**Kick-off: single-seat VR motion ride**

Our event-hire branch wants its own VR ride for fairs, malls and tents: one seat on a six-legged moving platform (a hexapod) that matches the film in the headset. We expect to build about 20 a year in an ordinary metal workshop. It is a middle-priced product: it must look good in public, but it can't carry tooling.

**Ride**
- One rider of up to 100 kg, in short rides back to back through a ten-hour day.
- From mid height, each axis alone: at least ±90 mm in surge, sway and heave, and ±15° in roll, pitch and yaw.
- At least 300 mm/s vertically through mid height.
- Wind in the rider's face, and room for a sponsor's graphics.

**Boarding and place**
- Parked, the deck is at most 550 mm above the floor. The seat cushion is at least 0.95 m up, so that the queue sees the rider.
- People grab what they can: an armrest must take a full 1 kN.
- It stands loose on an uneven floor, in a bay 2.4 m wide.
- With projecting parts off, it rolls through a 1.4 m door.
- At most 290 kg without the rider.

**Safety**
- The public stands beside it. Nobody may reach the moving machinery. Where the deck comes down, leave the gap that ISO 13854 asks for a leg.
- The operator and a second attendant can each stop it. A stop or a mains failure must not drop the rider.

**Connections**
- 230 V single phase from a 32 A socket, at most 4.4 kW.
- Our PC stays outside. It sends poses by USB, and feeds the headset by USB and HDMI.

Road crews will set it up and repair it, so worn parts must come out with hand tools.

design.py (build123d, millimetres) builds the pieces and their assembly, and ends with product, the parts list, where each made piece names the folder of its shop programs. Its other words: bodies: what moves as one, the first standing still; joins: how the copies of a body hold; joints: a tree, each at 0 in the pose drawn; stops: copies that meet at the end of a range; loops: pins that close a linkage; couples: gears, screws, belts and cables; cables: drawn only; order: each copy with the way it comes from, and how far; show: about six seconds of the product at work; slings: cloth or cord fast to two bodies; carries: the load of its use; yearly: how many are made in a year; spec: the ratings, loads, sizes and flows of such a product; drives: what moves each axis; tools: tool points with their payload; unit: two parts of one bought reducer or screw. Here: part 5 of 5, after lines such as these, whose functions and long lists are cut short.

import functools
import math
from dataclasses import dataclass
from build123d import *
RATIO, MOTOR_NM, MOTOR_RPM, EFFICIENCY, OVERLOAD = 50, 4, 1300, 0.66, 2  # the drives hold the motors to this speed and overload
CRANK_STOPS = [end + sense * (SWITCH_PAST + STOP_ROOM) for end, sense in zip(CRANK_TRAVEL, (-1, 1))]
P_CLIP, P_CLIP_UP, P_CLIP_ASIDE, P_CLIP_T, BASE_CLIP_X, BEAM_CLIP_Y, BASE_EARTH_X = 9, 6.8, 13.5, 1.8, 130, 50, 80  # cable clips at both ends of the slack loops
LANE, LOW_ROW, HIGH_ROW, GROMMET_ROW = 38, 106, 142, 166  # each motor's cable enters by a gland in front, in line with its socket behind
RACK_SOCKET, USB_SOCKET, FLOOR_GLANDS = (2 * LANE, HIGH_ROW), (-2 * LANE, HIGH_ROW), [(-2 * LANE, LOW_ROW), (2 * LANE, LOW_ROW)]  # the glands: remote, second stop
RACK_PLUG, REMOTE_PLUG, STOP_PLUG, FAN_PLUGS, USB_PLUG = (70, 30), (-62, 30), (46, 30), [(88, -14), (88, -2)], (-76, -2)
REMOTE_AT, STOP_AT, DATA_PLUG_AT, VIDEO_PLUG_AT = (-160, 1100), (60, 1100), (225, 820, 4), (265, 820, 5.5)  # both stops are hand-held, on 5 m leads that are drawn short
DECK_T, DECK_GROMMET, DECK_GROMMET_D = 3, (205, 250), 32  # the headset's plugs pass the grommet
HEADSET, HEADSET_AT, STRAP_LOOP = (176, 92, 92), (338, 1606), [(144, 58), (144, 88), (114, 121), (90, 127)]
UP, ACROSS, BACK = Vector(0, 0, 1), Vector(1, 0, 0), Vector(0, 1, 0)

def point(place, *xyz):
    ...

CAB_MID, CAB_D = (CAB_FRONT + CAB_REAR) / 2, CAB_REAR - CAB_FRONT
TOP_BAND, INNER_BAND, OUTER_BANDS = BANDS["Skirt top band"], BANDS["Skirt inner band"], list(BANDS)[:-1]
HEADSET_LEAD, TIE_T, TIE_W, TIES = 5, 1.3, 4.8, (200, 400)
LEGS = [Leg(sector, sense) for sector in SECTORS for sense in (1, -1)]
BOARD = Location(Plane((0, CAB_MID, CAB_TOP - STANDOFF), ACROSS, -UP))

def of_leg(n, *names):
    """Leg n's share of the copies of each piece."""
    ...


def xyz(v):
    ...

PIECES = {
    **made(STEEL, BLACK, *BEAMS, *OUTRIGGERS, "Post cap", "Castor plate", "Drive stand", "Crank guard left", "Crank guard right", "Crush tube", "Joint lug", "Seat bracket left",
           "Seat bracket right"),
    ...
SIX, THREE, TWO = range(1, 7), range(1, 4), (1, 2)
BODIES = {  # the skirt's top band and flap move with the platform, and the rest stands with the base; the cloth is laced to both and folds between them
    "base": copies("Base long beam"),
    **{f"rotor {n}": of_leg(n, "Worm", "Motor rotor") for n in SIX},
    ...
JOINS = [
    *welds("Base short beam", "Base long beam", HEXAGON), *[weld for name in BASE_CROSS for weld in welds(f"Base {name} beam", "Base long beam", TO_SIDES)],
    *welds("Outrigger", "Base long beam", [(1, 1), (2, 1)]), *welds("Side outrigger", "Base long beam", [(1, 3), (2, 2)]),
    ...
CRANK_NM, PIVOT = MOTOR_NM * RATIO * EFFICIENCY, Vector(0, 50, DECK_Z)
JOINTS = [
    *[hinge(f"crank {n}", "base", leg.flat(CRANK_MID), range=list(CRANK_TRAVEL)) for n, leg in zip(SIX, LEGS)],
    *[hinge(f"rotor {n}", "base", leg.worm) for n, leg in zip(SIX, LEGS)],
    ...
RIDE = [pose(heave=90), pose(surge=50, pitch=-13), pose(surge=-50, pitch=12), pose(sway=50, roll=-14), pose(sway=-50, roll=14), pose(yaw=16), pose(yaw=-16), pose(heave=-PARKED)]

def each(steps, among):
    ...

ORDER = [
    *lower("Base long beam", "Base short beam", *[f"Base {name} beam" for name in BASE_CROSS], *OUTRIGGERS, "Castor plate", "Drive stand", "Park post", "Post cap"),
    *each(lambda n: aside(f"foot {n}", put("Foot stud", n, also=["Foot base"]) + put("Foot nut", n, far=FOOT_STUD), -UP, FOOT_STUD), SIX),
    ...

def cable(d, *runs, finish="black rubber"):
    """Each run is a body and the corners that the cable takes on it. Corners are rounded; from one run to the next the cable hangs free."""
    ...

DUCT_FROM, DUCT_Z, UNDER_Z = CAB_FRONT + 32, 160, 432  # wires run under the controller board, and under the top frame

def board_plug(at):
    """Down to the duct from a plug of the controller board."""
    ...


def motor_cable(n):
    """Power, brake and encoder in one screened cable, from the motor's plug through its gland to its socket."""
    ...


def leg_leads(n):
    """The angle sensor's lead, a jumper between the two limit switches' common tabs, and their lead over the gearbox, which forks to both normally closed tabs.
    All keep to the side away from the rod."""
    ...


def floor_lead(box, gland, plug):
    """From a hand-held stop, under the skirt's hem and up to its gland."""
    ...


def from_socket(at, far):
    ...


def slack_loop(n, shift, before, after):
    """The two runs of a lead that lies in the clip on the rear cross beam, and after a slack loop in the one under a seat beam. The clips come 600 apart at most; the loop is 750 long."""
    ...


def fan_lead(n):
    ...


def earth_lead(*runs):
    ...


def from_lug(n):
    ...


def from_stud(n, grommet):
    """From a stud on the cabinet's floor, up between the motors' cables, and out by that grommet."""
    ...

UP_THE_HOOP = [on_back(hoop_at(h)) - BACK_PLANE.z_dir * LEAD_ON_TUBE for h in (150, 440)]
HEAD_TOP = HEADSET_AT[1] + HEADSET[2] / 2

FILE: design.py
CABLES = [
    *[motor_cable(n) for n in SIX], *each(leg_leads, SIX),
    floor_lead(REMOTE_AT, 0, REMOTE_PLUG), floor_lead(STOP_AT, 1, STOP_PLUG),
    cable(6, ("base", *from_socket(RACK_SOCKET, 45), *board_plug(RACK_PLUG)[::-1])),
    cable(4, ("base", *from_socket(USB_SOCKET, 20), (-104, CAB_MID, HIGH_ROW), point(BOARD, -104, USB_PLUG[1], 8), point(BOARD, *USB_PLUG, 8))),
    *[fan_lead(n) for n in TWO],
    earth_lead(("base", *from_socket(RACK_SOCKET, 40), *from_lug(1)[::-1])),
    earth_lead(("base", *from_stud(4, 1), (BASE_EARTH_X, 130, 100), *from_lug(3)[::-1])),
    earth_lead(*slack_loop(2, -2, from_stud(5, 2), [(-120, 200, 400), (-20, 280, 385), *from_lug(2)[::-1]])),
    cable(4, ("base", VIDEO_PLUG_AT, Vector(VIDEO_PLUG_AT) - BACK * 40, *[(DATA_PLUG_AT[0], y, HEADSET_LEAD / 2) for y in (740, 710)])),  # the headset's lead forks
    cable(HEADSET_LEAD, *slack_loop(
        1, -2, [DATA_PLUG_AT, *[(DATA_PLUG_AT[0], y, HEADSET_LEAD / 2) for y in (750, 210)]],
        [(*DECK_GROMMET, UNDER_Z), (*DECK_GROMMET, 540), (228, 304, 620), (228, 272, 840), (262, 397, 1150), *UP_THE_HOOP,
         (70, 540, HEAD_TOP + 30), (0, 480, HEAD_TOP + 62), (0, HEADSET_AT[0] - 10, HEAD_TOP + 62), (0, HEADSET_AT[0] - 10, HEAD_TOP + 5)])),
]

product = {
    "name": "VR motion simulator on a six-crank hexapod",
    "yearly": 20,
    "pieces": PIECES,
    "bodies": BODIES,
    "joins": JOINS,
    "joints": JOINTS,
    "loops": [{"type": "ball", "between": [f"rod {n}", "platform"], "at": xyz(leg.top), "axis": xyz(leg.stud)} for n, leg in zip(SIX, LEGS) if n > 1],
    "couples": [{"follows": f"rotor {n}", "drive": f"crank {n}", "ratio": RATIO * leg.sense, "between": [f"Worm-{n}", f"Worm wheel-{n}"], "unit": True} for n, leg in zip(SIX, LEGS)],
    "stops": [{"joint": f"crank {n}", "at": at, "between": [f"Crank-{n}", buffer]} for n in SIX for at, buffer in zip(CRANK_STOPS, of_leg(n, "Crank buffer"))],
    "drives": [*[{"joint": f"crank {n}", "by": [f"Motor housing-{n}", f"Motor rotor-{n}"], "rated": round(CRANK_NM), "peak": round(OVERLOAD * CRANK_NM),
                  "speed": round(MOTOR_RPM * 6 / RATIO), "brake": True} for n in SIX],
               *[{"joint": f"fan {n}", "by": [f"Fan housing-{n}", f"Fan impeller-{n}"], "rated": 0.05, "peak": 0.08, "speed": 14400, "brake": False} for n in TWO]],
    "tools": [{"on": "Seat shell-1", "at": [0, 130, 1260], "payload_kg": 100}],
    "carries": [{"on": ["Seat shell-1"], "newtons": 1000}],
    "slings": [[f"{name}-1", "platform", "base"] for name in (*OUTER_BANDS, "Skirt flap")],
    # The drives stand in an upright, ventilated rack of their own beside the PC, with the isolator and the breakers; it is left out, and the cables end at the cabinet's sockets
    # Its leads lie on the floor, pass under the hem and the guard, and rise to their plugs inside the guard, where no cloth reaches them.
    # 230 V, by a 32 A plug and a C32 breaker: a power-factor stage held to 19 A (4.4 kW) feeds one DC link with a braking resistor, and six fused servo drives share it.
    # Each drive reaches its motor (4.5 A, 9 A peak), its brake (24 V 0.5 A, a switched output) and its encoder by one screened hybrid cable, 4 x 1.5 mm2 and two pairs, with M23 plugs.
    # 24 V, 6 A, buffered in the rack: brakes 3 A, safety relay and contactors 0.4 A, and by the rack socket the controller board 0.6 A and both wind fans 1.5 A through its relay and fuse.
    # 9 V and 3.3 V, 0.2 A, made on the controller board: its processor, the RS-485 driver to the drives, and six angle sensors on three-core leads to analogue inputs.
    # The safety relay has two loops. Each runs through both stop buttons and a contact of each of two relays on the board; the key switch lies in the first.
    # All twelve limit switches lie in series with these relays' coils, and each relay has a timer that drops it 45 ms after the processor's last pulse.
    # Held at "jog", the key feeds an input of the processor, and by a core of its own the drives' creep input: 10 degrees a second, at rated torque. Only then can the processor close
    # a further relay that bridges the switches; it does so while it moves a tripped leg back. A diode keeps the limit inputs true, and a stuck key or relay holds the ride at creep.
    # When a loop opens or the mains fails, the drives ramp down in 0.18 s, which keeps the feet on the floor; then the springs close the brakes, and two contactors cut the link.
    # From full speed, with 20 ms for the relays, a crank stops 17 degrees past its switch; its buffer stands 18 past.
    # The PC feeds the headset by USB and HDMI, and sends poses by the data socket. Earth comes by the rack socket to a stud on the chassis, and goes on by studs and leads of their own to the base
    # and the top frame. A lead's cores are drawn as one, to one terminal
    "cables": CABLES,
    "order": ORDER,
    "show": [{"move": {**angles, "fan 1": 500 * k, "fan 2": 500 * k}, "seconds": 1} for k, angles in enumerate(RIDE, 1)],
    "spec": {"volts": 230, "watts": 4400, "grams": 290000},
}
